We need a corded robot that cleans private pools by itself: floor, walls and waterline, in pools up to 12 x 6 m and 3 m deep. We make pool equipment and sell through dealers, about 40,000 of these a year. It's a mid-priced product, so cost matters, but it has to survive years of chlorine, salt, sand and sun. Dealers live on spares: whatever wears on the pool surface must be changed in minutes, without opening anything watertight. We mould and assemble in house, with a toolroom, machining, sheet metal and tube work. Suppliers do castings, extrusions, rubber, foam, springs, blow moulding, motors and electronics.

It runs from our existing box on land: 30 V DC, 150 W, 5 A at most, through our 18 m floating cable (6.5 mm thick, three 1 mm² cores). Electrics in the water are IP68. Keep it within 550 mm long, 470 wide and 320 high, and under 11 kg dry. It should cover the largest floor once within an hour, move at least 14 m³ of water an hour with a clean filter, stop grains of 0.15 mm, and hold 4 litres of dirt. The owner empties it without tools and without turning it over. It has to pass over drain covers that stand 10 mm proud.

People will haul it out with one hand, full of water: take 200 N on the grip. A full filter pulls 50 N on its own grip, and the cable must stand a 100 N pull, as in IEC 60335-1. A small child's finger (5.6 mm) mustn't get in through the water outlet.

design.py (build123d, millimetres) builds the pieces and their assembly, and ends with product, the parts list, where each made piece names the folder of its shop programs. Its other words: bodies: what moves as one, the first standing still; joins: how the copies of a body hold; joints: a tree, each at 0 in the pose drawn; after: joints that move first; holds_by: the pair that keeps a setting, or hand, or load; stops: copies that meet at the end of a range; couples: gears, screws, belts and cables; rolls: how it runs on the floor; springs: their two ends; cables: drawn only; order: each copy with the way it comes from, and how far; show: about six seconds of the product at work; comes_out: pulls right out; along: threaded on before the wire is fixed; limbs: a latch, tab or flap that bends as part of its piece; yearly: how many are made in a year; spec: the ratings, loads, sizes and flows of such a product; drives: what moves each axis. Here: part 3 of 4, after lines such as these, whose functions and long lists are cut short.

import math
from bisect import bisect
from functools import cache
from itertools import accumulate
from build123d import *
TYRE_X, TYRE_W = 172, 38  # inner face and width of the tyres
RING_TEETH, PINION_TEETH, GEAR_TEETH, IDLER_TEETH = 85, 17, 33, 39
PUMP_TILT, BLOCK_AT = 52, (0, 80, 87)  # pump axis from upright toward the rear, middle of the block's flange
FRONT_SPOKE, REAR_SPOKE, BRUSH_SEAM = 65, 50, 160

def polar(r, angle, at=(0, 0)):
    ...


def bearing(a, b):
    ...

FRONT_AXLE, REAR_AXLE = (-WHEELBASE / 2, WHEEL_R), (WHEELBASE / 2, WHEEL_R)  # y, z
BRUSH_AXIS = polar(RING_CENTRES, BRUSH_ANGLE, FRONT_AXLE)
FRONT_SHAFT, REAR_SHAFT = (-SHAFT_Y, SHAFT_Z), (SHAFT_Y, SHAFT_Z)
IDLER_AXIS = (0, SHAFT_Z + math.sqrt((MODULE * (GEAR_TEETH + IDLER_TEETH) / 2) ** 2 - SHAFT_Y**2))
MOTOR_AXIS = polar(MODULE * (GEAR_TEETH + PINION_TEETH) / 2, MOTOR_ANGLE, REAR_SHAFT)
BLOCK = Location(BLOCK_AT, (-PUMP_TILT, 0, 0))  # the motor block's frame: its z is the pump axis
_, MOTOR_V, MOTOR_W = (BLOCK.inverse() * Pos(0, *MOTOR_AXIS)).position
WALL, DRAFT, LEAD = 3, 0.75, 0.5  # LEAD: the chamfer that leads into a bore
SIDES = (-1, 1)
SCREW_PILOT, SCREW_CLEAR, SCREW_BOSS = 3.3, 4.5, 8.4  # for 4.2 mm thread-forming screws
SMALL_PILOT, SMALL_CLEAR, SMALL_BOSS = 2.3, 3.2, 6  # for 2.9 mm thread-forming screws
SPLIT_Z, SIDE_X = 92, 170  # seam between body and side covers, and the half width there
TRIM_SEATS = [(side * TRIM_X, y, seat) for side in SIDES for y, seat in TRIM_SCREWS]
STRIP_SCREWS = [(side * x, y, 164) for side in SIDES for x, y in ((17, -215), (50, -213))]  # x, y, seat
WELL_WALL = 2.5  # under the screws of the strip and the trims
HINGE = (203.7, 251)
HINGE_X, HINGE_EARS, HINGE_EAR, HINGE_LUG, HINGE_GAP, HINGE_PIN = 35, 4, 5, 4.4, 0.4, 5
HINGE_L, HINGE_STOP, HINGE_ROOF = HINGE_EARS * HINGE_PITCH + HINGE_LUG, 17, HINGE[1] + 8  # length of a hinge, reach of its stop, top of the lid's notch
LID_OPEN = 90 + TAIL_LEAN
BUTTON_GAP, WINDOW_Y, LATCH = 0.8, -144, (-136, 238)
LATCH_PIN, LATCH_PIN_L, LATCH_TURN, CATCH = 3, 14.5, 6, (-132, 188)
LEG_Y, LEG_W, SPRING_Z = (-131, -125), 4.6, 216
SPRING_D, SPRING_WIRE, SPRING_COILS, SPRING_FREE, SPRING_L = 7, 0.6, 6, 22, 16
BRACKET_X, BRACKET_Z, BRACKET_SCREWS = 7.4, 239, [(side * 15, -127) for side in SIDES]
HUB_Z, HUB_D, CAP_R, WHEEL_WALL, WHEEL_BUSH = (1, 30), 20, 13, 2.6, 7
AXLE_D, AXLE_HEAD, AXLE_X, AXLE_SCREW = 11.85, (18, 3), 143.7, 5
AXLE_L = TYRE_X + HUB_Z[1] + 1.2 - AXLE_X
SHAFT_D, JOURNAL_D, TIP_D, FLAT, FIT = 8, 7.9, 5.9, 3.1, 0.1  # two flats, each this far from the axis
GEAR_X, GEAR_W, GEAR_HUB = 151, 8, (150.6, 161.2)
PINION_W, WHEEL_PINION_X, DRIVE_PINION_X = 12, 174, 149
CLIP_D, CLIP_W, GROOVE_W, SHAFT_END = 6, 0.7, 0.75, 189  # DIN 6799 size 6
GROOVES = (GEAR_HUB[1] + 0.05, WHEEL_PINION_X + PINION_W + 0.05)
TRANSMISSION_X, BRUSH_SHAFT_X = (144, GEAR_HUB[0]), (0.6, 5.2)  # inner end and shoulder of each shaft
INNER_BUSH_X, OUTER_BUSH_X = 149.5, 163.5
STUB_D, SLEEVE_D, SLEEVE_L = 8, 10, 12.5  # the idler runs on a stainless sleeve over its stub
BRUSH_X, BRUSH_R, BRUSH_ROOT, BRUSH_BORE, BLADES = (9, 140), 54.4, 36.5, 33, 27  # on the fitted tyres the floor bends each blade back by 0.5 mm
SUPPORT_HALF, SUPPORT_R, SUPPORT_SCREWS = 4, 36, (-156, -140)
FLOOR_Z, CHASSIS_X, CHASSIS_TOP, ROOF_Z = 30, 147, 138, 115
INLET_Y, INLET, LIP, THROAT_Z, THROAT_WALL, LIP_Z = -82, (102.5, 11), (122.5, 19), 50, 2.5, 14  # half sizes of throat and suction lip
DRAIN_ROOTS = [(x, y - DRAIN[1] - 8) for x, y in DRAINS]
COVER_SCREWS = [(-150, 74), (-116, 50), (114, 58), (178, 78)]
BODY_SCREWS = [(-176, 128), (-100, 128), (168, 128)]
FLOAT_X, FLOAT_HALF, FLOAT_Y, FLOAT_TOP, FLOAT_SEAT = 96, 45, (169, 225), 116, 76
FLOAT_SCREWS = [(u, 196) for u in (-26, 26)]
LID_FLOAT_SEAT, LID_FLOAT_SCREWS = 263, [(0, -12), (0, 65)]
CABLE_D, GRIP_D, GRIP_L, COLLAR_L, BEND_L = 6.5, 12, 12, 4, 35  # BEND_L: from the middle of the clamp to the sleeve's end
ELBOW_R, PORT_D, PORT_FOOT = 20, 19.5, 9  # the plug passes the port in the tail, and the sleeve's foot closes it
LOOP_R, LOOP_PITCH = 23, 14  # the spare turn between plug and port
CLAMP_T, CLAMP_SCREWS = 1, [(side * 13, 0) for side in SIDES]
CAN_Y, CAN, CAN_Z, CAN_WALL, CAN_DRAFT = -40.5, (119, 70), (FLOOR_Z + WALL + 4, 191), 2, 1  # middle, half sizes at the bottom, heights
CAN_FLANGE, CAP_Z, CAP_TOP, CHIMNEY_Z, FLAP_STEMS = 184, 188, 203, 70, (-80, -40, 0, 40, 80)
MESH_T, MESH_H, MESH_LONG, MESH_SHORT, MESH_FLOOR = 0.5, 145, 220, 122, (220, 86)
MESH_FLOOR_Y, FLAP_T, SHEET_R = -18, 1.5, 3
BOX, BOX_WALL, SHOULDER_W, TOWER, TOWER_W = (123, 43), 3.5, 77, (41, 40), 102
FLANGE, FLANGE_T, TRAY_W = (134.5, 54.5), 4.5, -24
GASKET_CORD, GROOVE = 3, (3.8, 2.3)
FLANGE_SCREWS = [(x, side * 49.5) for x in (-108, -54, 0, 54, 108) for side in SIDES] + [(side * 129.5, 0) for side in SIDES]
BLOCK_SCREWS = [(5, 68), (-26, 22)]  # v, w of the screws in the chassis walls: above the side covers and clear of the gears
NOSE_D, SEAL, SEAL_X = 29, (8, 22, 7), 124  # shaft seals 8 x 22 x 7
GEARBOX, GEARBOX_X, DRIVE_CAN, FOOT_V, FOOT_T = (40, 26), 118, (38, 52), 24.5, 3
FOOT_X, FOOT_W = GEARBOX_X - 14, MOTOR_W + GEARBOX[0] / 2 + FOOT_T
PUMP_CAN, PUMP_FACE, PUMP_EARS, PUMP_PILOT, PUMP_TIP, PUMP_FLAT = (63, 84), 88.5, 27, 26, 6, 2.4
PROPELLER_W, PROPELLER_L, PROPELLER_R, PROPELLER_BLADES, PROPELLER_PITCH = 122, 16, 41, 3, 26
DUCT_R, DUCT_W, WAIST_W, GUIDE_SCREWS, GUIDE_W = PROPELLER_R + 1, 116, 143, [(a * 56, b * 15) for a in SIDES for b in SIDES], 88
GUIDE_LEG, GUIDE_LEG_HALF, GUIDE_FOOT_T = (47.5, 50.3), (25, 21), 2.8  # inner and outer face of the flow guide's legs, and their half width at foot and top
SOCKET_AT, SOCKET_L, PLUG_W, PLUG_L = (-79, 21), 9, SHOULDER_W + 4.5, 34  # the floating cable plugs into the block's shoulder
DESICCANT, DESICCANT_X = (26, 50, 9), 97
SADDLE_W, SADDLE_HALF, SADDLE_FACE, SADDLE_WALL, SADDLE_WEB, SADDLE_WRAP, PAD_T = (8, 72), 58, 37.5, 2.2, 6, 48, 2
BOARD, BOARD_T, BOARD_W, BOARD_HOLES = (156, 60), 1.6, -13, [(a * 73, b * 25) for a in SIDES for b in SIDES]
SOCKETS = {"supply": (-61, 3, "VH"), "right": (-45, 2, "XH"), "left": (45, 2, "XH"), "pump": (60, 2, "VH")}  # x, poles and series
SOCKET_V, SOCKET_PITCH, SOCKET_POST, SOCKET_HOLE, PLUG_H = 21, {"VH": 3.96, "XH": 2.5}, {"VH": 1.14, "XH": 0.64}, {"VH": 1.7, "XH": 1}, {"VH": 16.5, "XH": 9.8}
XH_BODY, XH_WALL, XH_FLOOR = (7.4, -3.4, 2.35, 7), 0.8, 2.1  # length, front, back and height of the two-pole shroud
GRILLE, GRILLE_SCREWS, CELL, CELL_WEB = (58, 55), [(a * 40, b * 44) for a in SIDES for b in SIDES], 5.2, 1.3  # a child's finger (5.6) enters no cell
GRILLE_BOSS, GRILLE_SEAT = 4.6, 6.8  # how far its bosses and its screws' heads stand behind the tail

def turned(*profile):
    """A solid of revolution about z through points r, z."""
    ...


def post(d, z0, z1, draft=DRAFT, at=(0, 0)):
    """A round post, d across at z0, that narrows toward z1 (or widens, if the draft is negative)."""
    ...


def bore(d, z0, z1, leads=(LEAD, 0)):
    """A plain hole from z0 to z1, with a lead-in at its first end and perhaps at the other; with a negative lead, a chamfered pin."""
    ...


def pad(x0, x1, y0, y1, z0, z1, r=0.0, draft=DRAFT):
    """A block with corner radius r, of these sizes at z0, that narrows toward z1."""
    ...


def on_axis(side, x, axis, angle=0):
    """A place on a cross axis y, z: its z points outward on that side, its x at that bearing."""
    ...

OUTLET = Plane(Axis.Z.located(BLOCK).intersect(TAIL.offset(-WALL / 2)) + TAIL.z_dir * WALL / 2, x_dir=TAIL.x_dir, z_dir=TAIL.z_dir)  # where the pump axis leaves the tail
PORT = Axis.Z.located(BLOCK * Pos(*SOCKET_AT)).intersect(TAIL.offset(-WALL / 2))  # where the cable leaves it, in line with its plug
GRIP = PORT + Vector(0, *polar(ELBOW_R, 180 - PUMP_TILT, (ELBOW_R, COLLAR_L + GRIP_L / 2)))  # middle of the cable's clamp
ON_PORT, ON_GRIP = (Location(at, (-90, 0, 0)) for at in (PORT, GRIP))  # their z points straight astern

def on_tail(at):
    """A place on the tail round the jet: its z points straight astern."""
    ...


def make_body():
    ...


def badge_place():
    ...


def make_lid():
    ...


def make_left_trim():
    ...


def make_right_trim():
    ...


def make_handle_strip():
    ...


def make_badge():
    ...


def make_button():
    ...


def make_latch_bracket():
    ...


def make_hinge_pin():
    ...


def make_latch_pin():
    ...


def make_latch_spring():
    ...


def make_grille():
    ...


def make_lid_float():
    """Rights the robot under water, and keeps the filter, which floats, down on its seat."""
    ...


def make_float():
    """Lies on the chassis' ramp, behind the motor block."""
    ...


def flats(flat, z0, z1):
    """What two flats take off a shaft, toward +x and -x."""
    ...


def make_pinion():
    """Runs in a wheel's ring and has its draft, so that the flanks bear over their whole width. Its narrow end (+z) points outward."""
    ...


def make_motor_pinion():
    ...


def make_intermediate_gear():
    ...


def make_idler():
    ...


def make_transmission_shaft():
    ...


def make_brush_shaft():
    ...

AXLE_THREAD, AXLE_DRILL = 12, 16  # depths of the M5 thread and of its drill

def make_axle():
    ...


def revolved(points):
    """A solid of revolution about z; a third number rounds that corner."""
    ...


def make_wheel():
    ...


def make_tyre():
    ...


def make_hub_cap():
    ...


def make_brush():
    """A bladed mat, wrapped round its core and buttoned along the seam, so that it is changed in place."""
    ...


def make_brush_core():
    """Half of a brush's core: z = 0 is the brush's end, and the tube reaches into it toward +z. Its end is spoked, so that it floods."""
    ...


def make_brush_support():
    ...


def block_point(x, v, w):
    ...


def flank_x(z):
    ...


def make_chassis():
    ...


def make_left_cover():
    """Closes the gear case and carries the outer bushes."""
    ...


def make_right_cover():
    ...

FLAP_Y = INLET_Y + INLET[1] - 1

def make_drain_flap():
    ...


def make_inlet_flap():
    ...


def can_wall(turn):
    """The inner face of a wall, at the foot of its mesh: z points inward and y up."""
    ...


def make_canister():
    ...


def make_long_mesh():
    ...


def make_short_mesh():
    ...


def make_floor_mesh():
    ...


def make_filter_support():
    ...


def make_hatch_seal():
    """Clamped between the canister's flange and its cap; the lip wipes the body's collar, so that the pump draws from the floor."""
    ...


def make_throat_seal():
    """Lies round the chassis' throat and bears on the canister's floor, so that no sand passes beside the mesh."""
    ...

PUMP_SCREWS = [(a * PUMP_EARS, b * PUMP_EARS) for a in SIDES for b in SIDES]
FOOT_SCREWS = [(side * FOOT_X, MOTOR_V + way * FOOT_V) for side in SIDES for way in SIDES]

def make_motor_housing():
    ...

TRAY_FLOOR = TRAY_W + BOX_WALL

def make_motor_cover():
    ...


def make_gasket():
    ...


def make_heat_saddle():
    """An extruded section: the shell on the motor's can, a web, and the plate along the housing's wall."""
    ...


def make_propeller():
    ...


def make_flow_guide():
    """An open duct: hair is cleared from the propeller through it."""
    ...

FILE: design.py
def make_control_board():
    with BuildPart() as board:
        with BuildSketch():
            RectangleRounded(*BOARD, 3)
            with Locations(*BOARD_HOLES):
                Circle(SMALL_CLEAR / 2, mode=Mode.SUBTRACT)
            for x, poles, series in SOCKETS.values():
                with Locations((x, SOCKET_V)), GridLocations(SOCKET_PITCH[series], 0, poles, 1):
                    Circle(SOCKET_HOLE[series] / 2, mode=Mode.SUBTRACT)
        extrude(amount=BOARD_T)
    return board.part


# ---------------------------------------------------------------- bought parts
DRIVE_SHAFT_GROOVE = DRIVE_PINION_X + PINION_W + 0.05 - GEARBOX_X
DRIVE_TAGS = -GEARBOX[1] - DRIVE_CAN[1] + 5  # along the motor, from the gearbox's face


def make_drive_motor():
    """Gear motor with its shaft along +z from the gearbox's face and its foot toward +y."""
    (side, length), (d, can_l) = GEARBOX, DRIVE_CAN
    with BuildPart() as motor:
        add([pad(-side / 2, side / 2, -side / 2, side / 2, -length, 0, 5, 0), post(d, -length - can_l, -length, 0), post(16, 0, 5, 0)])
        with BuildSketch(Plane.XZ.offset(-side / 2)):
            with Locations((0, FOOT_X - GEARBOX_X)):
                RectangleRounded(2 * FOOT_V + 8.6, 14, 3)
                with GridLocations(2 * FOOT_V, 0, 2, 1):
                    Circle(SCREW_CLEAR / 2, mode=Mode.SUBTRACT)
        extrude(amount=-FOOT_T)
        with Locations((0, 0, DRIVE_TAGS)):
            Box(d + 5, 10, 8)  # terminals, on both sides since left and right are the same motor
        add(post(SHAFT_D + 0.04, -20, 5, 0), mode=Mode.SUBTRACT)
    return motor.part


def make_drive_motor_shaft():
    r, groove, seat = SHAFT_D / 2, DRIVE_SHAFT_GROOVE, DRIVE_PINION_X - GEARBOX_X
    with BuildPart() as shaft:
        add(turned((0, -20), (r, -20), (r, groove), (CLIP_D / 2, groove), (CLIP_D / 2, groove + GROOVE_W), (r, groove + GROOVE_W), (r, groove + 2), (r - 0.7, groove + 3), (0, groove + 3)))
        add(flats(FLAT, seat, groove + 4), mode=Mode.SUBTRACT)
    return shaft.part


PUMP_TAGS = (34, 8, 14 - PUMP_FACE)


def make_pump_motor():
    """Motor with its shaft along +z from the flange's face."""
    d, length = PUMP_CAN
    with BuildPart() as motor:
        add(revolved([(0, -length - 3), (12, -length - 3), (13, -length), (d / 2, -length, 3), (d / 2, 0), (PUMP_PILOT / 2, 0), (PUMP_PILOT / 2, 8), (0, 8)]))
        with BuildSketch():
            for angle in (45, -45):
                SlotCenterToCenter(2 * math.hypot(PUMP_EARS, PUMP_EARS), 9, rotation=angle)
            with Locations(*PUMP_SCREWS):
                Circle(SCREW_CLEAR / 2, mode=Mode.SUBTRACT)
        extrude(amount=-4)
        with Locations((PUMP_TAGS[0] - 3, *PUMP_TAGS[1:])):
            Box(6, 10, 8)
        add(post(SHAFT_D + 0.04, 8 - length, 8, 0), mode=Mode.SUBTRACT)
    return motor.part


def make_pump_motor_shaft():
    seat = PROPELLER_W - PUMP_FACE
    with BuildPart() as shaft:
        add([post(SHAFT_D, 8 - PUMP_CAN[1], seat, 0), post(PUMP_TIP, seat, seat + PROPELLER_L, 0)])
        add([flats(PUMP_FLAT, seat, seat + PROPELLER_L)[0], post(3, seat + PROPELLER_L - 11, seat + PROPELLER_L, 0)], mode=Mode.SUBTRACT)
    return shaft.part


def make_shaft_seal():
    d, outer, w = SEAL
    r, h = d / 2, (outer - d) / 2
    ring = [(0.93, 0), (1, 0.1), (1, 0.9), (0.93, 1), (0.76, 1), (0.72, 0.95), (0.72, 0.28)]
    lip = [(0.3, 0.28), (0.25, 0.42), (0.3, 0.56), (0.3, 0.76), (0.36, 0.8), (0.36, 0.88), (0.3, 0.95), (0.23, 0.95), (0, 0.72), (0.17, 0.28), (0, 0.1), (0, 0.03), (0.22, 0)]  # two lips, with grease between them
    return turned(*[(r + a * h, b * w) for a, b in ring], *[(r + a * w, b * w) for a, b in lip])


def bush(d, length, flange):
    """Flanged plain bush: the flange stands on z = 0 and the body goes down."""
    r = d / 2
    return turned((r, 1 - length), (r + 0.6, 1 - length), (r + 1, 1.7 - length), (r + 1, 0), (flange / 2, 0), (flange / 2, 1), (r + 0.3, 1), (r, 0.7))


def make_wheel_bush():
    return bush(12, WHEEL_BUSH, 20)


def make_shaft_bush():
    return bush(8, 7.5, 15)


def make_inner_bush():
    return bush(6, 6, 12)


def make_brush_bush():
    return bush(6, 4, 12)


def screw(d, length, head, high, point=0.0, hexagon=0.0):
    """A round-headed screw with its bearing face on z = 0."""
    r = d / 2
    tip = [(0.1 * d, -length), (r, point - length)] if point else [(r - 0.12 * d, -length), (r, 0.12 * d - length)]
    with BuildPart() as part:
        with BuildSketch(Plane.XZ):
            with BuildLine():
                Polyline((0.28 * head, high), (0, high), (0, -length), *tip, (r, 0), (head / 2, 0), (head / 2, (0.15 if hexagon else 0.5) * high))
                RadiusArc((head / 2, (0.15 if hexagon else 0.5) * high), (0.28 * head, high), -0.45 * head)
            make_face()
        revolve(axis=Axis.Z)
        with BuildSketch(Plane.XY.offset(high)):
            if hexagon:
                RegularPolygon(hexagon / 2, 6, major_radius=False)
            else:
                Rectangle(0.5 * head, 0.12 * head)
                Rectangle(0.12 * head, 0.5 * head)
        extrude(amount=-0.6 * high, mode=Mode.SUBTRACT)
    return part.part


def make_screw():
    return screw(4.2, 13, 8, 3.5, 3.4)


def make_small_screw():
    return screw(2.9, 9.5, 5.5, 2.4, 2.3)


def make_flange_screw():
    return screw(4, 16, 8, 3.1)


def make_propeller_screw():
    return screw(3, 10, 5.6, 2.4)


def make_wheel_screw():
    return screw(AXLE_SCREW, 12, 9.5, 2.75, hexagon=3)


def nut(d, flats, high):
    with BuildPart() as part:
        with BuildSketch():
            RegularPolygon(flats / 2, 6, major_radius=False)
            Circle(d / 2, mode=Mode.SUBTRACT)
        extrude(amount=high)
    return part.part


def make_flange_nut():
    with BuildPart() as locknut:
        add([nut(4, 7, 3.2), turned((2, 3.2), (3.3, 3.2), (3.3, 4.4), (2.8, 5), (2, 5))])
    return locknut.part


def washer(d, outer, t):
    return turned((d / 2, 0), (outer / 2, 0), (outer / 2, t), (d / 2, t))


def make_large_washer():
    return washer(4.3, 12, 1)


def make_propeller_washer():
    return washer(3.2, 9, 0.8)


def make_clip():
    with BuildPart() as clip:
        with BuildSketch():
            Circle(6)
            Circle(CLIP_D / 2, mode=Mode.SUBTRACT)
            Polygon((0, -2.6), (1.5, -2.6), (7, -3.2), (7, 3.2), (1.5, 2.6), (0, 2.6), align=None, mode=Mode.SUBTRACT)
        extrude(amount=CLIP_W)
    return clip.part


def make_cable_socket():
    """Fitted from inside the block: its flange seals on the wall, and its leads stay dry."""
    with BuildPart() as socket:
        add(turned((0, -SOCKET_L), (7, -SOCKET_L), (7, -3), (10, -3), (10, 0), (8, 0), (8, 15), (6, 15), (6, 6), (4.2, 6), (4.2, 14.5), (0, 14.5)))
        with BuildSketch(Plane.XY.offset(14.5)):
            with PolarLocations(2.4, 3):
                Circle(0.75)
        extrude(amount=-7, mode=Mode.SUBTRACT)
    return socket.part


def make_cable_plug():
    """Moulded on the floating cable, with its coupling ring toward z = 0."""
    with BuildPart() as plug:
        add(turned((8, 0), (9.5, 0), (9.5, 13), (7.5, 13), (7.5, 25), (4.5, PLUG_L), (0, PLUG_L), (0, 7), (4.3, 7), (4.3, 0), (5.9, 0), (5.9, 7), (8, 7)))
        with BuildSketch(Plane.XY.offset(7)):
            with PolarLocations(2.4, 3):
                Circle(0.75)
        extrude(amount=-6)
    return plug.part


def make_cable_sleeve():
    """Moulded on the floating cable: a foot that closes the port, an elbow, and along z a waist between two collars for the clamp and a ribbed taper that eases the bend."""
    r, grip = GRIP_D / 2, GRIP_L / 2
    collar, port = grip + COLLAR_L, Pos(PORT - GRIP)
    collars = [(r + 2.5, -collar), (r + 2.5, -grip), (r, -grip), (r, grip), (r + 2.5, grip), (r + 2.5, collar), (r, collar)]
    ribs = [(r - 0.3 * k - less, collar + 2 + 4 * k + z) for k in range(5) for less, z in ((0, 0), (1, 0), (1, 1.5), (0.3, 1.5))]
    with BuildPart() as sleeve:
        add(turned((CABLE_D / 2, -collar), *collars, *ribs, (CABLE_D / 2 + 0.9, BEND_L), (CABLE_D / 2, BEND_L)))
        add(port * Rot(-90, 0, 0) * bore(PORT_D - FIT, -PORT_FOOT / 2, PORT_FOOT / 2, (-1, 0)))
        for d, mode in ((GRIP_D, Mode.ADD), (CABLE_D, Mode.SUBTRACT)):
            with BuildSketch(Plane.XY.offset(-collar)):
                Circle(d / 2)
            revolve(axis=Axis((0, -ELBOW_R, -collar), (-1, 0, 0)), revolution_arc=PUMP_TILT, mode=mode)
        add(port * Rot(-PUMP_TILT, 0, 0) * post(CABLE_D, 0, -PORT_FOOT, 0), mode=Mode.SUBTRACT)
    return sleeve.part


def make_socket_nut():
    with BuildPart() as ring:
        with BuildSketch():
            Circle(10.5)
            Circle(8, mode=Mode.SUBTRACT)
            with PolarLocations(10.5, 4):
                Rectangle(2, 2.5, mode=Mode.SUBTRACT)
        extrude(amount=4)
    return ring.part

def make_cable_clamp():
    """Saddle clamp along y, with its feet on z = 0."""
    r = GRIP_D / 2 - 0.4  # it squeezes the sleeve
    with BuildPart() as clamp:
        with BuildSketch(Plane.XZ):
            Circle(r + CLAMP_T)
            Rectangle(2 * CLAMP_SCREWS[1][0] + 11, 2 * CLAMP_T)
            Circle(r, mode=Mode.SUBTRACT)
            split(bisect_by=Plane.XZ, keep=Keep.BOTTOM)
        extrude(amount=GRIP_L / 2, both=True)
        add([post(SCREW_CLEAR, 0, CLAMP_T, 0, (x, 0)) for x, _ in CLAMP_SCREWS], mode=Mode.SUBTRACT)
    return clamp.part


def make_idler_sleeve():
    return washer(STUB_D + 0.1, SLEEVE_D, SLEEVE_L)


def make_thermal_pad():
    with BuildPart() as sheet:
        add(pad(-SADDLE_HALF, SADDLE_HALF, SADDLE_FACE, SADDLE_FACE + PAD_T, 0, SADDLE_W[1] - SADDLE_W[0], draft=0))
    return sheet.part


def posts(series, poles, z0, z1, less=0.0):
    """The square posts of a JST header; with less, the sprung contacts that grip them."""
    with BuildPart() as row:
        with BuildSketch(Plane.XY.offset(z0)):
            with GridLocations(SOCKET_PITCH[series], 0, poles, 1):
                Rectangle(SOCKET_POST[series] - less, SOCKET_POST[series] - less)
        extrude(amount=z1 - z0)
    return row.part


def vh_socket(poles):
    """JST VH header, standing on the board: base, locking wall and posts."""
    half = poles * SOCKET_PITCH["VH"] / 2
    with BuildPart() as socket:
        add([pad(-half, half, -2, 4.8, 0, 3.2, draft=0), pad(1 - half, half - 1, -3.7, -2, 0, 9.4, draft=0)])
        add(posts("VH", poles, -3.7, 10.9))
    return socket.part


def vh_plug(poles):
    half = poles * SOCKET_PITCH["VH"] / 2
    with BuildPart() as plug:
        add(pad(-half, half, -2, 4.8, 3.2, PLUG_H["VH"], draft=0))
        add(posts("VH", poles, 0, 11, 0.06), mode=Mode.SUBTRACT)
    return plug.part


def xh_block(less, z0, z1):
    length, front, back, _ = XH_BODY
    return pad(less - length / 2, length / 2 - less, front + less, back - less, z0, z1, draft=0)


def make_drive_socket():
    """JST XH header, standing on the board: shroud and posts."""
    high = XH_BODY[-1]
    with BuildPart() as socket:
        add(xh_block(0, 0, high))
        add(xh_block(XH_WALL, XH_FLOOR, high), mode=Mode.SUBTRACT)
        add(posts("XH", 2, -3.4, high - 0.6))
    return socket.part


def make_drive_plug():
    with BuildPart() as plug:
        add(xh_block(XH_WALL + FIT / 2, XH_FLOOR, PLUG_H["XH"]))
        add(posts("XH", 2, 0, XH_BODY[-1], 0.06), mode=Mode.SUBTRACT)
    return plug.part


def make_motor_socket():
    return vh_socket(2)


def make_motor_plug():
    return vh_plug(2)


def make_supply_socket():
    return vh_socket(3)


def make_supply_plug():
    return vh_plug(3)


def make_desiccant():
    with BuildPart() as bag:
        Box(*DESICCANT, align=(Align.CENTER, Align.CENTER, Align.MIN))
        fillet(bag.edges(), 3)
    return bag.part


# ---------------------------------------------------------------- how the gears stand in mesh
def meshed(a, teeth_a, angle, b, teeth_b):
    """Bearing of a tooth of gear b, which meshes with gear a."""
    line = bearing(a, b)
    return line + 180 - (180 - teeth_a * (line - angle)) / teeth_b


def in_ring(axle, angle, b):
    """Bearing of a tooth of the pinion b, which runs in a wheel's ring."""
    line = bearing(axle, b)
    return line - RING_TEETH * (line - angle) / PINION_TEETH


def nearest(angle, count, wanted):
    return wanted + (angle - wanted + 180 / count) % (360 / count) - 180 / count


REAR_TURN = in_ring(REAR_AXLE, REAR_SPOKE, REAR_SHAFT)
MOTOR_TURN = meshed(REAR_SHAFT, GEAR_TEETH, REAR_TURN, MOTOR_AXIS, PINION_TEETH)
IDLER_TURN = meshed(REAR_SHAFT, GEAR_TEETH, REAR_TURN, IDLER_AXIS, IDLER_TEETH)
FRONT_TURN = meshed(IDLER_AXIS, IDLER_TEETH, IDLER_TURN, FRONT_SHAFT, GEAR_TEETH)
FRONT_LINE = bearing(FRONT_AXLE, FRONT_SHAFT)
FRONT_WHEEL_TURN = nearest(FRONT_LINE - PINION_TEETH * (FRONT_LINE - FRONT_TURN) / RING_TEETH, RING_TEETH, FRONT_SPOKE)
BRUSH_TURN = nearest(in_ring(FRONT_AXLE, FRONT_WHEEL_TURN, BRUSH_AXIS), PINION_TEETH, BRUSH_SEAM)

# Copies are numbered right side first; on each side from the front to the rear.
WHEELS = [(side, *wheel) for side in SIDES for wheel in ((FRONT_AXLE, FRONT_WHEEL_TURN), (REAR_AXLE, REAR_SPOKE))]
TRANSMISSIONS = [(side, *shaft) for side in SIDES for shaft in ((FRONT_SHAFT, FRONT_TURN), (REAR_SHAFT, REAR_TURN))]
BRUSHES = [(side, BRUSH_AXIS, BRUSH_TURN) for side in SIDES]
OUTPUTS = [(side, MOTOR_AXIS, MOTOR_TURN) for side in SIDES]
IDLERS = [(side, IDLER_AXIS, IDLER_TURN) for side in SIDES]
FLIP = Rot(180, 0, 0)
BOARD_TOP = BOARD_W + BOARD_T
FLOAT_SEATS = [Pos(*at, LID_FLOAT_SEAT) * FLIP for at in LID_FLOAT_SCREWS] + [Pos(side * FLOAT_X + u, y, FLOAT_SEAT) for side in SIDES for u, y in FLOAT_SCREWS]
SADDLES = [BLOCK * Pos(0, 0, SADDLE_W[0]) * Rot(0, 0, turn) for turn in (0, 180)]


def along(axes, x):
    return [on_axis(side, x, axis, angle) for side, axis, angle in axes]


def in_block(spots, w, flip=False):
    return [BLOCK * Pos(*at, w) * (FLIP if flip else Location()) for at in spots]


def socket_places(*names):
    return in_block([(SOCKETS[name][0], SOCKET_V) for name in names], BOARD_TOP)


if __name__ == "__main__":
    wheel, tyre, hub_cap, wheel_bush, wheel_screw, axle = make_wheel(), make_tyre(), make_hub_cap(), make_wheel_bush(), make_wheel_screw(), make_axle()
    pinion, gear, idler, clip, large_washer = make_pinion(), make_intermediate_gear(), make_idler(), make_clip(), make_large_washer()
    transmission_shaft, brush_shaft, shaft_bush, inner_bush, brush_bush = make_transmission_shaft(), make_brush_shaft(), make_shaft_bush(), make_inner_bush(), make_brush_bush()
    brush, brush_core, buoy, drain_flap, long_mesh, short_mesh = make_brush(), make_brush_core(), make_float(), make_drain_flap(), make_long_mesh(), make_short_mesh()
    drive_motor, drive_shaft, seal, drive_socket, drive_plug = make_drive_motor(), make_drive_motor_shaft(), make_shaft_seal(), make_drive_socket(), make_drive_plug()
    motor_pinion, idler_sleeve, saddle, thermal_pad = make_motor_pinion(), make_idler_sleeve(), make_heat_saddle(), make_thermal_pad()
    big_screw, small_screw, flange_screw, flange_nut, hinge_pin = make_screw(), make_small_screw(), make_flange_screw(), make_flange_nut(), make_hinge_pin()
    assembly = Compound(children=[
        Location() * make_chassis(),  # Chassis-1
        Location() * make_body(),  # Body-1
        Location() * make_right_cover(),  # Right side cover-1
        Location() * make_left_cover(),  # Left side cover-1
        *[on_axis(side, SIDE_X, at) * big_screw for side in SIDES for at in COVER_SCREWS],  # Cover screw
        *[on_axis(side, flank_x(at[1] - 4), at) * big_screw for side in SIDES for at in BODY_SCREWS],  # Body screw
        Location() * make_handle_strip(),  # Handle strip-1
        *[Pos(x, y, seat - WELL_WALL) * FLIP * small_screw for x, y, seat in STRIP_SCREWS],  # Strip screw
        Location(OUTLET) * make_grille(),  # Grille-1
        *[on_tail(at) * Pos(0, 0, GRILLE_SEAT) * small_screw for at in GRILLE_SCREWS],  # Grille screw
        *[Pos(side * FLOAT_X, 0, 0) * buoy for side in SIDES],  # Float
        *[Pos(*at, FLOOR_Z) * Rot(0, 180, 0) * drain_flap for at in DRAIN_ROOTS],  # Drain flap
        Pos(0, INLET_Y, FLOOR_Z + WALL) * make_throat_seal(),  # Throat seal-1
        BLOCK * Pos(*SOCKET_AT, SHOULDER_W - BOX_WALL) * make_cable_socket(),  # Cable socket-1
        BLOCK * Pos(*SOCKET_AT, SHOULDER_W) * make_socket_nut(),  # Socket nut-1
        BLOCK * Pos(*SOCKET_AT, PLUG_W) * make_cable_plug(),  # Cable plug-1
        Pos(GRIP) * make_cable_sleeve(),  # Cable sleeve-1
        ON_GRIP * make_cable_clamp(),  # Cable clamp-1
        *[ON_GRIP * Pos(*at, CLAMP_T) * big_screw for at in CLAMP_SCREWS],  # Clamp screw
        Location() * make_lid(),  # Lid-1
        *[on_axis(side, HINGE_X + HINGE_L / 2, HINGE) * FLIP * hinge_pin for side in SIDES],  # Hinge pin
        Location() * make_right_trim(),  # Right trim-1
        Location() * make_left_trim(),  # Left trim-1
        *[Pos(x, y, seat - WELL_WALL) * FLIP * small_screw for x, y, seat in TRIM_SEATS],  # Trim screw
        badge_place() * make_badge(),  # Badge-1
        Location() * make_lid_float(),  # Lid float-1
        *[place * large_washer for place in FLOAT_SEATS],  # Float washer
        *[place * Pos(0, 0, 1) * big_screw for place in FLOAT_SEATS],  # Float screw
        Location() * make_button(),  # Button-1
        Location() * make_latch_bracket(),  # Latch bracket-1
        on_axis(1, BRACKET_X, LATCH) * FLIP * make_latch_pin(),  # Latch pin-1
        Location((0, LEG_Y[1], SPRING_Z), (-90, 0, 0)) * make_latch_spring(),  # Latch spring-1
        *[Pos(*at, BRACKET_Z - 2.5) * FLIP * big_screw for at in BRACKET_SCREWS],  # Bracket screw
        *[place * axle for place in along(WHEELS, AXLE_X)],  # Axle
        *[place * wheel for place in along(WHEELS, TYRE_X)],  # Wheel
        *[place * tyre for place in along(WHEELS, TYRE_X)],  # Tyre
        *[place * end * wheel_bush for place in along(WHEELS, TYRE_X) for end in (Pos(0, 0, HUB_Z[0]) * FLIP, Pos(0, 0, HUB_Z[1]))],  # Wheel bush
        *[place * hub_cap for place in along(WHEELS, AXLE_X + AXLE_L)],  # Hub cap
        *[place * wheel_screw for place in along(WHEELS, AXLE_X + AXLE_L + 2.5)],  # Wheel screw
        *[place * transmission_shaft for place in along(TRANSMISSIONS, TRANSMISSION_X[0])],  # Transmission shaft
        *[place * gear for place in along(TRANSMISSIONS, GEAR_X + GEAR_W / 2)],  # Intermediate gear
        *[place * pinion for place in along(TRANSMISSIONS + BRUSHES, WHEEL_PINION_X + PINION_W / 2)],  # Pinion
        *[place * motor_pinion for place in along(OUTPUTS, DRIVE_PINION_X + PINION_W / 2)],  # Motor pinion
        *[place * clip for place in along(TRANSMISSIONS + BRUSHES, GROOVES[1]) + along(OUTPUTS, GEARBOX_X + DRIVE_SHAFT_GROOVE)],  # Pinion clip
        *[place * clip for place in along(TRANSMISSIONS + BRUSHES, GROOVES[0])],  # Shaft clip
        *[place * inner_bush for place in along(TRANSMISSIONS, INNER_BUSH_X)],  # Inner bush
        *[place * FLIP * shaft_bush for place in along(TRANSMISSIONS + BRUSHES, OUTER_BUSH_X)],  # Outer bush
        *[place * idler for place in along(IDLERS, GEAR_X + GEAR_W / 2)],  # Idler
        *[place * idler_sleeve for place in along(IDLERS, CHASSIS_X)],  # Idler sleeve
        *[place * large_washer for place in along(IDLERS, CHASSIS_X + SLEEVE_L)],  # Idler washer
        *[place * big_screw for place in along(IDLERS, CHASSIS_X + SLEEVE_L + 1)],  # Idler screw
        *[on_axis(-1, x, BRUSH_AXIS, BRUSH_TURN) * brush for x in (BRUSH_X[0], -BRUSH_X[1])],  # Brush
        *[place * end * brush_core for place in along(BRUSHES, 0) for end in (Pos(0, 0, BRUSH_X[0]), Pos(0, 0, BRUSH_X[1]) * FLIP)],  # Brush core
        *[place * brush_shaft for place in along(BRUSHES, BRUSH_SHAFT_X[0])],  # Brush shaft
        Location() * make_brush_support(),  # Brush support-1
        *[place * brush_bush for place in along(BRUSHES, SUPPORT_HALF)],  # Brush bush
        *[Pos(0, y, ROOF_Z + WALL) * big_screw for y in SUPPORT_SCREWS],  # Support screw
        Location() * make_canister(),  # Canister-1
        *[can_wall(turn) * long_mesh for turn in (0, 180)],  # Long mesh
        *[can_wall(turn) * short_mesh for turn in (90, 270)],  # Short mesh
        Pos(0, MESH_FLOOR_Y - MESH_FLOOR[1] / 2, CAN_Z[0] + CAN_WALL) * make_floor_mesh(),  # Floor mesh-1
        Pos(0, FLAP_Y, CHIMNEY_Z) * make_inlet_flap(),  # Inlet flap-1
        Location() * make_filter_support(),  # Filter support-1
        Pos(0, CAN_Y, CAN_FLANGE) * make_hatch_seal(),  # Hatch seal-1
        BLOCK * make_motor_housing(),  # Motor housing-1
        BLOCK * make_motor_cover(),  # Motor cover-1
        BLOCK * Pos(0, 0, GROOVE[1] - GASKET_CORD / 2) * make_gasket(),  # Gasket-1
        *[place * flange_screw for place in in_block(FLANGE_SCREWS, -FLANGE_T, True)],  # Flange screw
        *[place * flange_nut for place in in_block(FLANGE_SCREWS, FLANGE_T)],  # Flange nut
        *[on_axis(side, CHASSIS_X, block_point(0, *at)[1:]) * big_screw for side in SIDES for at in BLOCK_SCREWS],  # Block screw
        *[BLOCK * on_axis(side, GEARBOX_X, (MOTOR_V, MOTOR_W), 90 - 90 * side) * drive_motor for side in SIDES],  # Drive motor
        *[place * drive_shaft for place in along(OUTPUTS, GEARBOX_X)],  # Drive motor shaft
        *[place * big_screw for place in in_block(FOOT_SCREWS, FOOT_W - FOOT_T, True) + in_block(PUMP_SCREWS, PUMP_FACE - 4, True)],  # Motor screw
        *[place * seal for place in along(OUTPUTS, SEAL_X) + in_block([(0, 0)], TOWER_W + 0.6)],  # Shaft seal
        BLOCK * Pos(0, 0, PUMP_FACE) * make_pump_motor(),  # Pump motor-1
        BLOCK * Pos(0, 0, PUMP_FACE) * make_pump_motor_shaft(),  # Pump motor shaft-1
        BLOCK * Pos(0, 0, PROPELLER_W) * make_propeller(),  # Propeller-1
        BLOCK * Pos(0, 0, PROPELLER_W + PROPELLER_L) * make_propeller_washer(),  # Propeller washer-1
        BLOCK * Pos(0, 0, PROPELLER_W + PROPELLER_L + 0.8) * make_propeller_screw(),  # Propeller screw-1
        BLOCK * make_flow_guide(),  # Flow guide-1
        *[place * big_screw for place in in_block(GUIDE_SCREWS, GUIDE_W + GUIDE_FOOT_T)],  # Guide screw
        *[place * saddle for place in SADDLES],  # Heat saddle
        *[place * thermal_pad for place in SADDLES],  # Thermal pad
        BLOCK * Pos(0, 0, BOARD_W) * make_control_board(),  # Control board-1
        *[place * small_screw for place in in_block(BOARD_HOLES, BOARD_TOP)],  # Board screw
        socket_places("supply")[0] * make_supply_socket(),  # Supply socket-1
        socket_places("supply")[0] * make_supply_plug(),  # Supply plug-1
        socket_places("pump")[0] * make_motor_socket(),  # Motor socket-1
        socket_places("pump")[0] * make_motor_plug(),  # Motor plug-1
        *[place * drive_socket for place in socket_places("right", "left")],  # Drive socket
        *[place * drive_plug for place in socket_places("right", "left")],  # Drive plug
        BLOCK * Pos(DESICCANT_X, 0, TRAY_FLOOR) * make_desiccant(),  # Desiccant-1
    ])


# ---------------------------------------------------------------- product
def copies(name, *numbers):
    """Copies by number; a single range gives all of them."""
    return [f"{name}-{k}" for number in numbers for k in (number if isinstance(number, range) else [number])]


def every(name, count):
    return copies(name, range(1, count + 1))


def made(name, material, finish, **more):
    return {name: {"folder": name.lower().replace(" ", "_"), "material": material, "finish": finish, **more}}


def stainless(what):
    return {"bought": what, "material": "stainless steel 316", "finish": "stainless steel"}


def plain_bush(size, grams):
    return {"bought": f"flanged plain bush {size}, plastic", "material": "acetal (POM)", "finish": "dark grey plastic", "grams": grams}


def thread(male, d, pitch, z0, z1):
    return [{"male": male, "d": d, "pitch": pitch, "from": [0, 0, z0], "to": [0, 0, z1]}]


def put(names, way=None, travel=30):
    return {"put": names, "from": list(way), "travel": travel} if way else {"put": names}


def group(name, *steps):
    return {"group": name, "steps": list(steps)}


def block_way(x, v, w):
    return tuple(b - a for a, b in zip(BLOCK_AT, block_point(x, v, w)))


def block_cable(d, colour, *points):
    return {"d": d, "finish": f"{colour} plastic", "through": [["frame", list(block_point(*at)), list(block_way(*way))] for at, way in points]}


def plug_pole(name, k):
    x, poles, series = SOCKETS[name]
    return (x + ((poles - 1) / 2 - k) * SOCKET_PITCH[series], SOCKET_V + 1.4 * (series == "VH"), BOARD_TOP + PLUG_H[series]), (0, 0, -1)


BLUE, BLACK, GREY = "#0f5cbf plastic", "#0c0c0e plastic", "#c4c4c2 plastic"
UP, DOWN, AHEAD, ASTERN = (0, 0, 1), (0, 0, -1), (0, -1, 0), (0, 1, 0)
PUMP_OUT, PUMP_IN = block_way(0, 0, 1), block_way(0, 0, -1)
DRIVE_MOTOR = "brushed DC spur gear motor 30 V 22 W, 30:1, 200 rpm, 0.6 N m, 8 mm hard-chromed shaft with two flats"
PUMP_MOTOR = "brushed DC motor 63 mm, 30 V 105 W, 2800 rpm, 0.26 N m, two ball bearings, hard-chromed shaft, with thermal cut-out"
SOCKET = "sealed panel socket M16, keyed, rear mount with O-ring and leads, 3 poles, 60 V 10 A, IP68"
RING_RATIO = RING_TEETH / PINION_TEETH
SIDE_NAMES = {-1: "right", 1: "left"}
CONNECTORS = [("Supply", 1), ("Motor", 1), ("Drive", 1), ("Drive", 2)]

bodies, joints, couples, joins = {"frame": ["Chassis-1"]}, [], [], []
inner_steps, gear_steps, outer_steps, wheel_steps, motor_steps = [], [], [], [], []


def turning(name, names, side, x, axis):
    bodies[name] = names
    joints.append({"name": name, "type": "hinge", "on": "frame", "moves": name, "at": [side * x, *axis], "axis": [1, 0, 0]})


def geared(follower, driver, ratio, *between):
    couples.append({"follows": follower, "drive": driver, "ratio": ratio, "between": list(between)})


def clip_way(angle):
    return (0, *polar(-1, angle))


for n, side in enumerate(SIDES, 1):
    hand, out, inward = SIDE_NAMES[side], (side, 0, 0), (-side, 0, 0)
    front, rear, cover = 2 * n - 1, 2 * n, f"{SIDE_NAMES[side].title()} side cover-1"
    for k, end in ((front, "front"), (rear, "rear")):
        _, axle_at, _ = WHEELS[k - 1]
        _, shaft_at, turn = TRANSMISSIONS[k - 1]
        bushes = copies("Wheel bush", 2 * k - 1, 2 * k)
        turning(f"{hand} {end} wheel", [f"Wheel-{k}", f"Tyre-{k}", *bushes], side, TYRE_X + TYRE_W / 2, axle_at)
        turning(f"{hand} {end} shaft", [f"{name}-{k}" for name in ("Transmission shaft", "Intermediate gear", "Pinion", "Pinion clip", "Shaft clip")], side, OUTER_BUSH_X, shaft_at)
        joins += [[name, f"Wheel-{k}", "press"] for name in (*bushes, f"Tyre-{k}")]
        joins += [[f"Axle-{k}", "Chassis-1", "press"], [f"Inner bush-{k}", "Chassis-1", "press"], [f"Outer bush-{k}", cover, "press"]]
        joins += [[f"{name}-{k}", f"Transmission shaft-{k}", "snap"] for name in ("Pinion clip", "Shaft clip")]
        inner_steps += [put([f"Axle-{k}"], inward, 70), put([f"Inner bush-{k}"], out)]
        gear_steps += [group(f"shaft {k}", put([f"Transmission shaft-{k}"]), put([f"Shaft clip-{k}"], clip_way(turn), 15), put([f"Intermediate gear-{k}"], inward)), put([f"@shaft {k}"], out, 40)]
        wheel_steps += [
            group(f"wheel {k}", put([f"Wheel-{k}"]), put(bushes[:1], inward), put(bushes[1:], out), put([f"Tyre-{k}"], out, 45)),
            put([f"@wheel {k}"], out, 45), put([f"Hub cap-{k}"], out), put([f"Wheel screw-{k}"], out),
        ]
    cores, b, m = copies("Brush core", front, rear), 4 + n, 6 + n
    turning(f"{hand} brush", [f"Brush-{n}", *cores, f"Brush shaft-{n}", f"Pinion-{b}", f"Pinion clip-{b}", f"Shaft clip-{b}"], side, BRUSH_X[1] / 2, BRUSH_AXIS)
    turning(f"{hand} idler", [f"Idler-{n}"], side, GEAR_X + GEAR_W / 2, IDLER_AXIS)
    turning(f"{hand} motor", [f"Drive motor shaft-{n}", f"Motor pinion-{n}", f"Pinion clip-{m}"], side, GEARBOX_X, MOTOR_AXIS)
    geared(f"{hand} rear shaft", f"{hand} rear wheel", RING_RATIO, f"Pinion-{rear}", f"Wheel-{rear}")
    geared(f"{hand} motor", f"{hand} rear shaft", -GEAR_TEETH / PINION_TEETH, f"Motor pinion-{n}", f"Intermediate gear-{rear}")
    geared(f"{hand} idler", f"{hand} rear shaft", -GEAR_TEETH / IDLER_TEETH, f"Idler-{n}", f"Intermediate gear-{rear}")
    geared(f"{hand} front shaft", f"{hand} idler", -IDLER_TEETH / GEAR_TEETH, f"Intermediate gear-{front}", f"Idler-{n}")
    geared(f"{hand} front wheel", f"{hand} front shaft", 1 / RING_RATIO, f"Wheel-{front}", f"Pinion-{front}")
    geared(f"{hand} brush", f"{hand} front wheel", RING_RATIO, f"Pinion-{b}", f"Wheel-{front}")
    joins += [[f"Brush-{n}", core, "snap"] for core in cores]
    joins += [[f"{name}-{b}", f"Brush shaft-{n}", "snap"] for name in ("Pinion clip", "Shaft clip")]
    joins += [[f"Outer bush-{b}", cover, "press"], [f"Brush bush-{n}", "Brush support-1", "press"], [f"Pinion clip-{m}", f"Drive motor shaft-{n}", "snap"]]
    joins += [[f"Heat saddle-{n}", "Pump motor-1", "glue"], [f"Thermal pad-{n}", f"Heat saddle-{n}", "glue"]]  # heat-conducting adhesive
    joins += [[f"Drain flap-{n}", "Chassis-1", "snap"], [f"Hinge pin-{n}", "Body-1", "press"]]
    joins += [[f"{name}-{n}", "Canister-1", "weld"] for name in ("Long mesh", "Short mesh")]
    motor_steps += [
        put([f"Shaft seal-{n}"], out),
        {"put": [f"Drive motor-{n}", f"Drive motor shaft-{n}"], "path": [[-side * 47, 0, 0], list(block_way(0, 0, -90))]},
        put(copies("Motor screw", front, rear), PUMP_IN, 70),
    ]
    gear_steps += [
        group(f"brush {n}", put(cores[:1]), put(cores[1:], out), {"put": [f"Brush-{n}"], "in_place": "wound"}), put([f"@brush {n}"], DOWN, 110),
        put([f"Brush shaft-{n}"], out, 190), put([f"Shaft clip-{b}"], clip_way(BRUSH_TURN), 15),
        put([f"Idler sleeve-{n}"], out), put([f"Idler-{n}"], out), put([f"Idler washer-{n}"], out), put([f"Idler screw-{n}"], out),
        put([f"Motor pinion-{n}"], out), put([f"Pinion clip-{m}"], clip_way(MOTOR_TURN), 15),
    ]
    outer_steps += [
        group(f"{hand} cover", put([cover]), put(copies("Outer bush", front, rear, b), inward)), put([f"@{hand} cover"], out, 50),
        put(copies("Cover screw", range(4 * n - 3, 4 * n + 1)), out), put(copies("Pinion", front, rear, b), out),
        *[put([f"Pinion clip-{k}"], clip_way(turn), 15) for k, turn in ((front, FRONT_TURN), (rear, REAR_TURN), (b, BRUSH_TURN))],
    ]

# Supply: 30 V DC, 5 A, from the control box on land, whose stop button cuts it. The floating cable (3 x 1 mm2: 30 V, signal, 0 V) is
# anchored by Cable sleeve-1 and Cable clamp-1, and plugs into Cable socket-1, whose leads go to J1 and a 6.3 A fuse.
# 30 V rail: right drive motor, J2, H-bridge U3 (DRV8870, 0.73 A, limited to 1.5 A by its shunt R1); left drive motor, J3, U4 and R2 (the same);
#            each has two 0.33 mm2 leads and a JST XH plug (3 A).
#            Pump motor, J4, low-side switch Q1 with shunt R3, 3.5 A, 4.7 A at its peak; two 0.75 mm2 leads and a JST VH plug (10 A).
#            Comparator U6 adds the three shunts and chops the pump between 4.9 and 4.1 A in all, at 4 kHz or less: the wheels always have their peak, and the pump the rest.
#            Cleaning takes about 3 A for the pump and 0.4 A a side.
# 3.3 V rail, 15 mA, from regulator U1: controller U2, three-axis motion sensor U5, U6 and gate U7, all on the board.
# The signal core swings between 0 and 30 V (Q2 sends, a divider listens), far above the 1.6 V that the return core drops.
# All is on the box's isolated low voltage, so nothing is earthed.
# There are no brakes, encoders or fans. U2 reads each shunt, which tells a jammed side, a dry pump and a full filter, and thermistor RT1.
# The floating cable makes one spare turn beside its plug, away from the pump's mouth, so that the body is held 120 mm up while it is plugged.
spare_turn = [
    (block_point(SOCKET_AT[0] - LOOP_PITCH * min(angle / 270, 1), *polar(LOOP_R, angle, (SOCKET_AT[1] - LOOP_R, PLUG_W + PLUG_L))), block_way(-0.14 * (0 < angle < 270), *polar(1, angle + 90)))
    for angle in range(0, 361, 90)
]
cables = [{"d": CABLE_D, "finish": "grey rubber", "through": [["frame", list(at), list(way)] for at, way in (
    *spare_turn, (PORT, PUMP_OUT), (GRIP - Vector(0, 0, COLLAR_L + GRIP_L / 2), UP), (GRIP + Vector(0, 0, BEND_L), UP),
)]}]
# The leads in the block lie in loops, 120 to 140 mm long, so that the cover is held 55 mm off while they are plugged.
for k, colour in enumerate(("red", "white", "black")):
    (x, v, _), _ = pole = plug_pole("supply", k)
    lane = 31.4 - 2.2 * k
    cables.append(block_cable(
        2, colour, ((SOCKET_AT[0], SOCKET_AT[1] + 2.2 * (1 - k), SHOULDER_W - BOX_WALL - SOCKET_L), (0, 0, -1)),
        ((-92, lane, 50), (-1, 0, 0)), ((-113, lane, 32), (0, 0, -1)), ((-95, lane, 17 - 2 * k), (1, 0, 0)), ((x - 10, v + 4, 17 - 2 * k), (1, -0.4, 0)), pole,
    ))
for k, colour in enumerate(("red", "black")):
    for side in SIDES:
        (x, v, _), _ = pole = plug_pole(SIDE_NAMES[side], k)
        lane, out, back = v - 2.2 * (k if side < 0 else 1 - k), (side, 0, 0), (-side, 0, 0)
        cables.append(block_cable(
            1.5, colour, ((x, MOTOR_V + DRIVE_CAN[0] / 2 + 2.5, MOTOR_W), (0, 1, 0)),
            ((x + side * 10, lane, MOTOR_W), out), ((side * 92, lane, MOTOR_W), out), ((side * 101, lane, MOTOR_W - 9), (0, 0, -1)), ((side * 92, lane, MOTOR_W - 18), back), ((x + side * 10, lane, MOTOR_W - 18), back), pole,
        ))
    (x, v, _), _ = pole = plug_pole("pump", k)
    lane, w = PUMP_TAGS[1] - 2 + 4 * k, PUMP_FACE + PUMP_TAGS[2]
    cables.append(block_cable(1.8, colour, ((PUMP_TAGS[0], lane, w), (1, 0, 0)), ((98, lane, w), (1, 0, 0)), ((110 - 3 * k, 17, w), (0, 1, 0)), ((98, 28 - 2.5 * k, w + 2 * k), (-1, 0, 0)), ((x + 9, v + 2, w + 2 * k), (-1, -0.2, 0)), pole))

product = {
    "name": "Four-wheel-drive robotic pool cleaner",
    "yearly": 40000,
    "pieces": {
        **made("Chassis", "ASA", BLUE),
        **made("Body", "ASA", BLUE),
        **made("Right side cover", "ASA", BLUE),
        **made("Left side cover", "ASA", BLUE),
        **made("Lid", "ASA", BLUE),
        **made("Brush support", "ASA", BLUE),
        **made("Handle strip", "ASA", "#a9a9ab paint"),
        **made("Right trim", "ASA", "#d6d6d6 plastic"),
        **made("Left trim", "ASA", "#d6d6d6 plastic"),
        **made("Badge", "acrylic", "#5b8fd0 plastic"),
        **made("Button", "ASA", "#ffe610 plastic"),
        **made("Latch bracket", "acetal (POM)", BLACK),
        **made("Latch spring", "stainless steel 316", "stainless steel"),
        **made("Latch pin", "stainless steel 316", "stainless steel"),
        **made("Hinge pin", "stainless steel 316", "stainless steel"),
        **made("Grille", "ASA", BLACK),
        **made("Float", "foam", "white"),
        **made("Lid float", "foam", "white"),
        **made("Drain flap", "TPE", "black rubber"),
        **made("Wheel", "ASA", BLACK),
        **made("Tyre", "TPU", GREY),
        **made("Hub cap", "ASA", BLACK),
        **made("Axle", "stainless steel 316", "stainless steel", threads=thread(False, AXLE_SCREW, 0.8, AXLE_L, AXLE_L - AXLE_THREAD)),
        **made("Transmission shaft", "stainless steel 316", "stainless steel"),
        **made("Brush shaft", "stainless steel 316", "stainless steel"),
        **made("Pinion", "acetal (POM)", "white plastic"),
        **made("Motor pinion", "acetal (POM)", "light grey plastic"),
        **made("Intermediate gear", "acetal (POM)", "light grey plastic"),
        **made("Idler", "acetal (POM)", "white plastic"),
        **made("Brush", "TPE", "#7b7b79 plastic"),
        **made("Brush core", "ABS", BLACK),
        **made("Canister", "PP", "dark grey plastic"),
        **made("Filter support", "PP", "dark grey plastic"),
        **made("Long mesh", "PP", "white plastic"),
        **made("Short mesh", "PP", "white plastic"),
        **made("Floor mesh", "PP", "white plastic"),
        **made("Inlet flap", "silicone", "light grey rubber"),
        **made("Hatch seal", "rubber EPDM", "black rubber"),
        **made("Throat seal", "rubber EPDM", "black rubber"),
        **made("Heat saddle", "aluminium 6063-T6", "aluminium"),
        **made("Motor housing", "PP-GF30", BLACK),
        **made("Motor cover", "PP-GF30", BLACK),
        **made("Gasket", "rubber EPDM", "black rubber"),
        **made("Propeller", "PP-GF30", "#e6d9a8 plastic"),
        **made("Flow guide", "ABS", BLACK),
        **made("Control board", "FR4", "green"),
        "Drive motor": {"bought": DRIVE_MOTOR, "material": "steel", "finish": "grey", "grams": 455},
        "Drive motor shaft": {"bought": DRIVE_MOTOR, "material": "stainless steel 316", "finish": "stainless steel", "grams": 25},
        "Pump motor": {"bought": PUMP_MOTOR, "material": "steel", "finish": "zinc steel", "grams": 1155},
        "Pump motor shaft": {"bought": PUMP_MOTOR, "material": "stainless steel 316", "finish": "stainless steel", "grams": 45, "threads": thread(False, 3, 0.5, PROPELLER_W + PROPELLER_L - PUMP_FACE, PROPELLER_W + PROPELLER_L - PUMP_FACE - 11)},
        "Shaft seal": {"bought": "rotary shaft seal 8 x 22 x 7, type AS, two lips, greased, nbr, stainless spring", "material": "rubber", "finish": "black rubber", "grams": 5.1},
        "Wheel bush": plain_bush("12 x 14 x 7, flange 20", 0.6),
        "Outer bush": plain_bush("8 x 10 x 7.5, flange 15", 0.45),
        "Inner bush": plain_bush("6 x 8 x 6, flange 12", 0.3),
        "Brush bush": plain_bush("6 x 8 x 4, flange 12", 0.2),
        **{f"{name} screw": stainless("TAPPING 4.2x13") for name in ("Cover", "Body", "Clamp", "Bracket", "Idler", "Support", "Block", "Motor", "Guide", "Float")},
        **{f"{name} screw": stainless("TAPPING 2.9x9.5") for name in ("Strip", "Grille", "Trim", "Board")},
        "Flange screw": stainless("ISO7045 M4x16"),
        "Flange nut": stainless("ISO10511 M4"),
        "Wheel screw": {**stainless("ISO7380 M5x12"), "finish": "black"},  # with a locking patch
        "Propeller screw": stainless("ISO7045 M3x10"),  # with a locking patch
        "Propeller washer": stainless("large washer ISO7093 M3, 9 x 0.8"),
        **{f"{name} washer": stainless("large washer ISO7093 M4, 12 x 1") for name in ("Idler", "Float")},
        "Pinion clip": stainless("DIN6799 6"),
        "Shaft clip": stainless("DIN6799 6"),
        "Idler sleeve": stainless("plain spacer sleeve 8.1 x 10 x 12.5"),
        "Thermal pad": {"bought": "soft silicone thermal gap pad 116 x 64 x 2, 1.5 W/mK, self-adhesive", "material": "silicone", "finish": "light blue rubber", "grams": 27},
        "Cable plug": {"bought": "sealed plug M16, keyed, 3 poles, 60 V 10 A, IP68, moulded on the floating cable", "material": "PA6", "finish": BLACK, "grams": 14, "threads": thread(False, 16, 1.5, 0, 7)},
        "Cable sleeve": {"bought": "strain relief sleeve for 6.5 mm, moulded on the floating cable", "material": "TPU", "finish": "grey rubber", "grams": 5},
        "Cable socket": {"bought": SOCKET, "material": "PA6", "finish": BLACK, "grams": 12, "threads": thread(True, 16, 1.5, 0, 15)},
        "Socket nut": {"bought": "slotted ring nut M16 x 1.5, nylon", "material": "PA6", "finish": BLACK, "grams": 0.6, "threads": thread(False, 16, 1.5, 0, 4)},
        "Cable clamp": stainless("two-hole saddle clamp 11 mm, 12 wide"),
        "Supply socket": {"bought": "JST VH header B3P-VH, 10 A", "material": "PA6", "finish": "white plastic", "grams": 1},
        "Supply plug": {"bought": "JST VH plug VHR-3N, 10 A", "material": "PA6", "finish": "white plastic", "grams": 1},

        "Motor socket": {"bought": "JST VH header B2P-VH, 10 A", "material": "PA6", "finish": "white plastic", "grams": 0.7},
        "Motor plug": {"bought": "JST VH plug VHR-2N, 10 A", "material": "PA6", "finish": "white plastic", "grams": 0.7},
        "Drive socket": {"bought": "JST XH header B2B-XH-A, 3 A", "material": "PA6", "finish": "white plastic", "grams": 0.3},
        "Drive plug": {"bought": "JST XH plug XHP-2, 3 A", "material": "PA6", "finish": "white plastic", "grams": 0.2},
        "Desiccant": {"bought": "silica gel bag 10 g", "material": "silica gel", "finish": "#c9a46a", "grams": 10},
    },
    "bodies": {
        **bodies,
        "propeller": ["Pump motor shaft-1", "Propeller-1", "Propeller washer-1", "Propeller screw-1"],
        "lid": ["Lid-1", "Right trim-1", "Left trim-1", *every("Trim screw", 4), "Badge-1", "Latch bracket-1", "Latch pin-1", "Latch spring-1", *every("Bracket screw", 2), "Lid float-1", *every("Float washer", 2), *every("Float screw", 2)],
        "button": ["Button-1"],
        "canister": ["Canister-1", *every("Long mesh", 2), *every("Short mesh", 2), "Floor mesh-1", "Inlet flap-1", "Filter support-1", "Hatch seal-1"],
    },
    "joins": [
        *joins,  # bushes and seals come oversize but are drawn at their nominal size, and the tyres are stretched on
        *[[seal, "Motor housing-1", "press"] for seal in every("Shaft seal", 3)],
        *[[f"{kind} socket-{k}", "Control board-1", "solder"] for kind, k in CONNECTORS],
        *[[f"{kind} plug-{k}", f"{kind} socket-{k}", "press"] for kind, k in CONNECTORS],  # they latch as well
        ["Desiccant-1", "Motor cover-1", "press"],  # a soft bag, tucked into its pocket
        ["Badge-1", "Lid-1", "glue"], ["Latch pin-1", "Latch bracket-1", "press"],
        ["Floor mesh-1", "Canister-1", "weld"], ["Inlet flap-1", "Canister-1", "snap"], ["Filter support-1", "Canister-1", "snap"],
        ["Hatch seal-1", "Canister-1", "press"], ["Throat seal-1", "Chassis-1", "press"],  # stretched on
    ],
    "joints": [
        *joints,
        {"name": "propeller", "type": "hinge", "on": "frame", "moves": "propeller", "at": list(block_point(0, 0, PUMP_FACE)), "axis": list(PUMP_OUT)},
        {"name": "lid", "type": "hinge", "on": "frame", "moves": "lid", "at": [0, *HINGE], "axis": [-1, 0, 0], "range": [0, LID_OPEN], "after": {"button": LATCH_TURN}},
        {"name": "button", "type": "hinge", "on": "lid", "moves": "button", "at": [0, *LATCH], "axis": [1, 0, 0], "range": [0, LATCH_TURN]},
        {"name": "canister", "type": "slide", "on": "frame", "moves": "canister", "at": [0, CAN_Y, CAN_Z[0]], "axis": list(UP), "range": [0, 220], "comes_out": True, "holds_by": "hand", "after": {"button": LATCH_TURN, "lid": LID_OPEN}},
    ],
    "stops": [
        {"joint": "lid", "at": 0, "between": ["Lid-1", "Body-1"]},
        {"joint": "lid", "at": LID_OPEN, "between": ["Lid-1", "Body-1"]},
        {"joint": "button", "at": 0, "between": ["Button-1", "Latch bracket-1"]},
        {"joint": "button", "at": LATCH_TURN, "between": ["Button-1", "Latch bracket-1"]},
        {"joint": "canister", "at": 0, "between": ["Canister-1", "Chassis-1"]},
    ],
    "couples": couples,
    "limbs": [
        {"name": "inlet flap", "of": "Inlet flap-1", "box": [[-120, -40, -1], [120, -4, 3]], "at": [0, FLAP_Y - 4, CHIMNEY_Z + FLAP_T], "axis": [-1, 0, 0], "range": [0, 60]},
        *[{"name": f"{hand} drain flap", "of": f"Drain flap-{n}", "box": [[-40, 4, -1], [40, 40, 3]], "at": [x, y + 4, FLOOR_Z - FLAP_T], "axis": [-1, 0, 0], "range": [0, 40]}
          for n, hand, (x, y) in zip((1, 2), SIDE_NAMES.values(), DRAIN_ROOTS)],
    ],
    "springs": [{"copy": "Latch spring-1", "from": ["button", [0, LEG_Y[1], SPRING_Z]], "to": ["lid", [0, LEG_Y[1] + SPRING_L, SPRING_Z]]}],
    "rolls": {"along": list(AHEAD), "wheels": [[f"{hand} {end} wheel", f"Tyre-{2 * n + k + 1}"] for n, hand in enumerate(SIDE_NAMES.values()) for k, end in enumerate(("front", "rear"))]},
    # At each side's wheels: 0.6 N m x 33 / 17 x 5 x 0.75 for the open gears; 200 rpm become 20.6, or 0.23 m/s.
    "drives": [
        *[{"joint": f"{hand} rear wheel", "by": [f"Drive motor-{n}", f"Drive motor shaft-{n}"], "rated": 4, "peak": 8, "speed": 123} for n, hand in enumerate(SIDE_NAMES.values(), 1)],
        {"joint": "propeller", "by": ["Pump motor-1", "Pump motor shaft-1"], "rated": 0.26, "peak": 0.35, "speed": 16800},
    ],
    "cables": cables,
    "order": [
        put(["Chassis-1"]),
        put(every("Drain flap", 2), DOWN), put(["Throat seal-1"], UP, 110),
        put(every("Float", 2), UP, 100), put(copies("Float washer", range(3, 7)), UP, 70), put(copies("Float screw", range(3, 7)), UP, 70),
        *inner_steps,
        group("brush support", put(["Brush support-1"]), put(["Brush bush-1"], (-1, 0, 0)), put(["Brush bush-2"], (1, 0, 0))),
        put(["@brush support"], DOWN, 110),
        put(every("Support screw", 2), UP),
        group(
            "motor block",
            put(["Motor housing-1"]), put(["Cable socket-1"], PUMP_IN, 100), put(["Socket nut-1"], PUMP_OUT),
            *motor_steps,
            put(["Shaft seal-3"], PUMP_OUT), put(["Pump motor-1", "Pump motor shaft-1"], PUMP_IN, 145), put(copies("Motor screw", range(5, 9)), PUMP_IN, 100),
            *[step for n, way in ((1, 1), (2, -1)) for step in (
                group(f"saddle {n}", put([f"Heat saddle-{n}"]), put([f"Thermal pad-{n}"], block_way(0, way, 0))), put([f"@saddle {n}"], PUMP_IN, 80),
            )],
            put(["Gasket-1"], PUMP_IN),
            group(
                "tray",
                put(["Motor cover-1"]),
                group("board", put(["Control board-1"]), put([f"{kind} socket-{k}" for kind, k in CONNECTORS], PUMP_OUT)),
                put(["@board"], PUMP_OUT), put(every("Board screw", 4), PUMP_OUT), put(["Desiccant-1"], PUMP_OUT), put([f"{kind} plug-{k}" for kind, k in CONNECTORS], PUMP_OUT),
            ),
            put(["@tray"], PUMP_IN), put(every("Flange screw", len(FLANGE_SCREWS)), PUMP_IN),
            *[{"put": [f"Flange nut-{k}"], "path": [list(block_way(0, 0, 8)), list(block_way(x * (v == 0) / 4, v, 0))]} for k, (x, v) in enumerate(FLANGE_SCREWS, 1)],
            put(["Propeller-1"], PUMP_OUT), put(["Propeller washer-1"], PUMP_OUT), put(["Propeller screw-1"], PUMP_OUT),
            put(["Flow guide-1"], PUMP_OUT, 60), put(every("Guide screw", 4), PUMP_OUT),
        ),
        put(["@motor block"], UP, 130),
        put(copies("Block screw", 1, 2), (-1, 0, 0)), put(copies("Block screw", 3, 4), (1, 0, 0)),
        *gear_steps,
        *outer_steps,
        group(
            "filter",
            put(["Canister-1"]), put(["Floor mesh-1"], UP, 175),
            *[{"put": [name], "path": [list(can_wall(turn).z_axis.direction * 2), [0, 0, 175]]} for name, turn in (("Long mesh-1", 0), ("Long mesh-2", 180), ("Short mesh-1", 90), ("Short mesh-2", 270))],
            put(["Inlet flap-1"], UP, 145), put(["Hatch seal-1"], UP), put(["Filter support-1"], UP),
        ),
        put(["@filter"], UP, 120),  # it may as well go in last, through the open lid
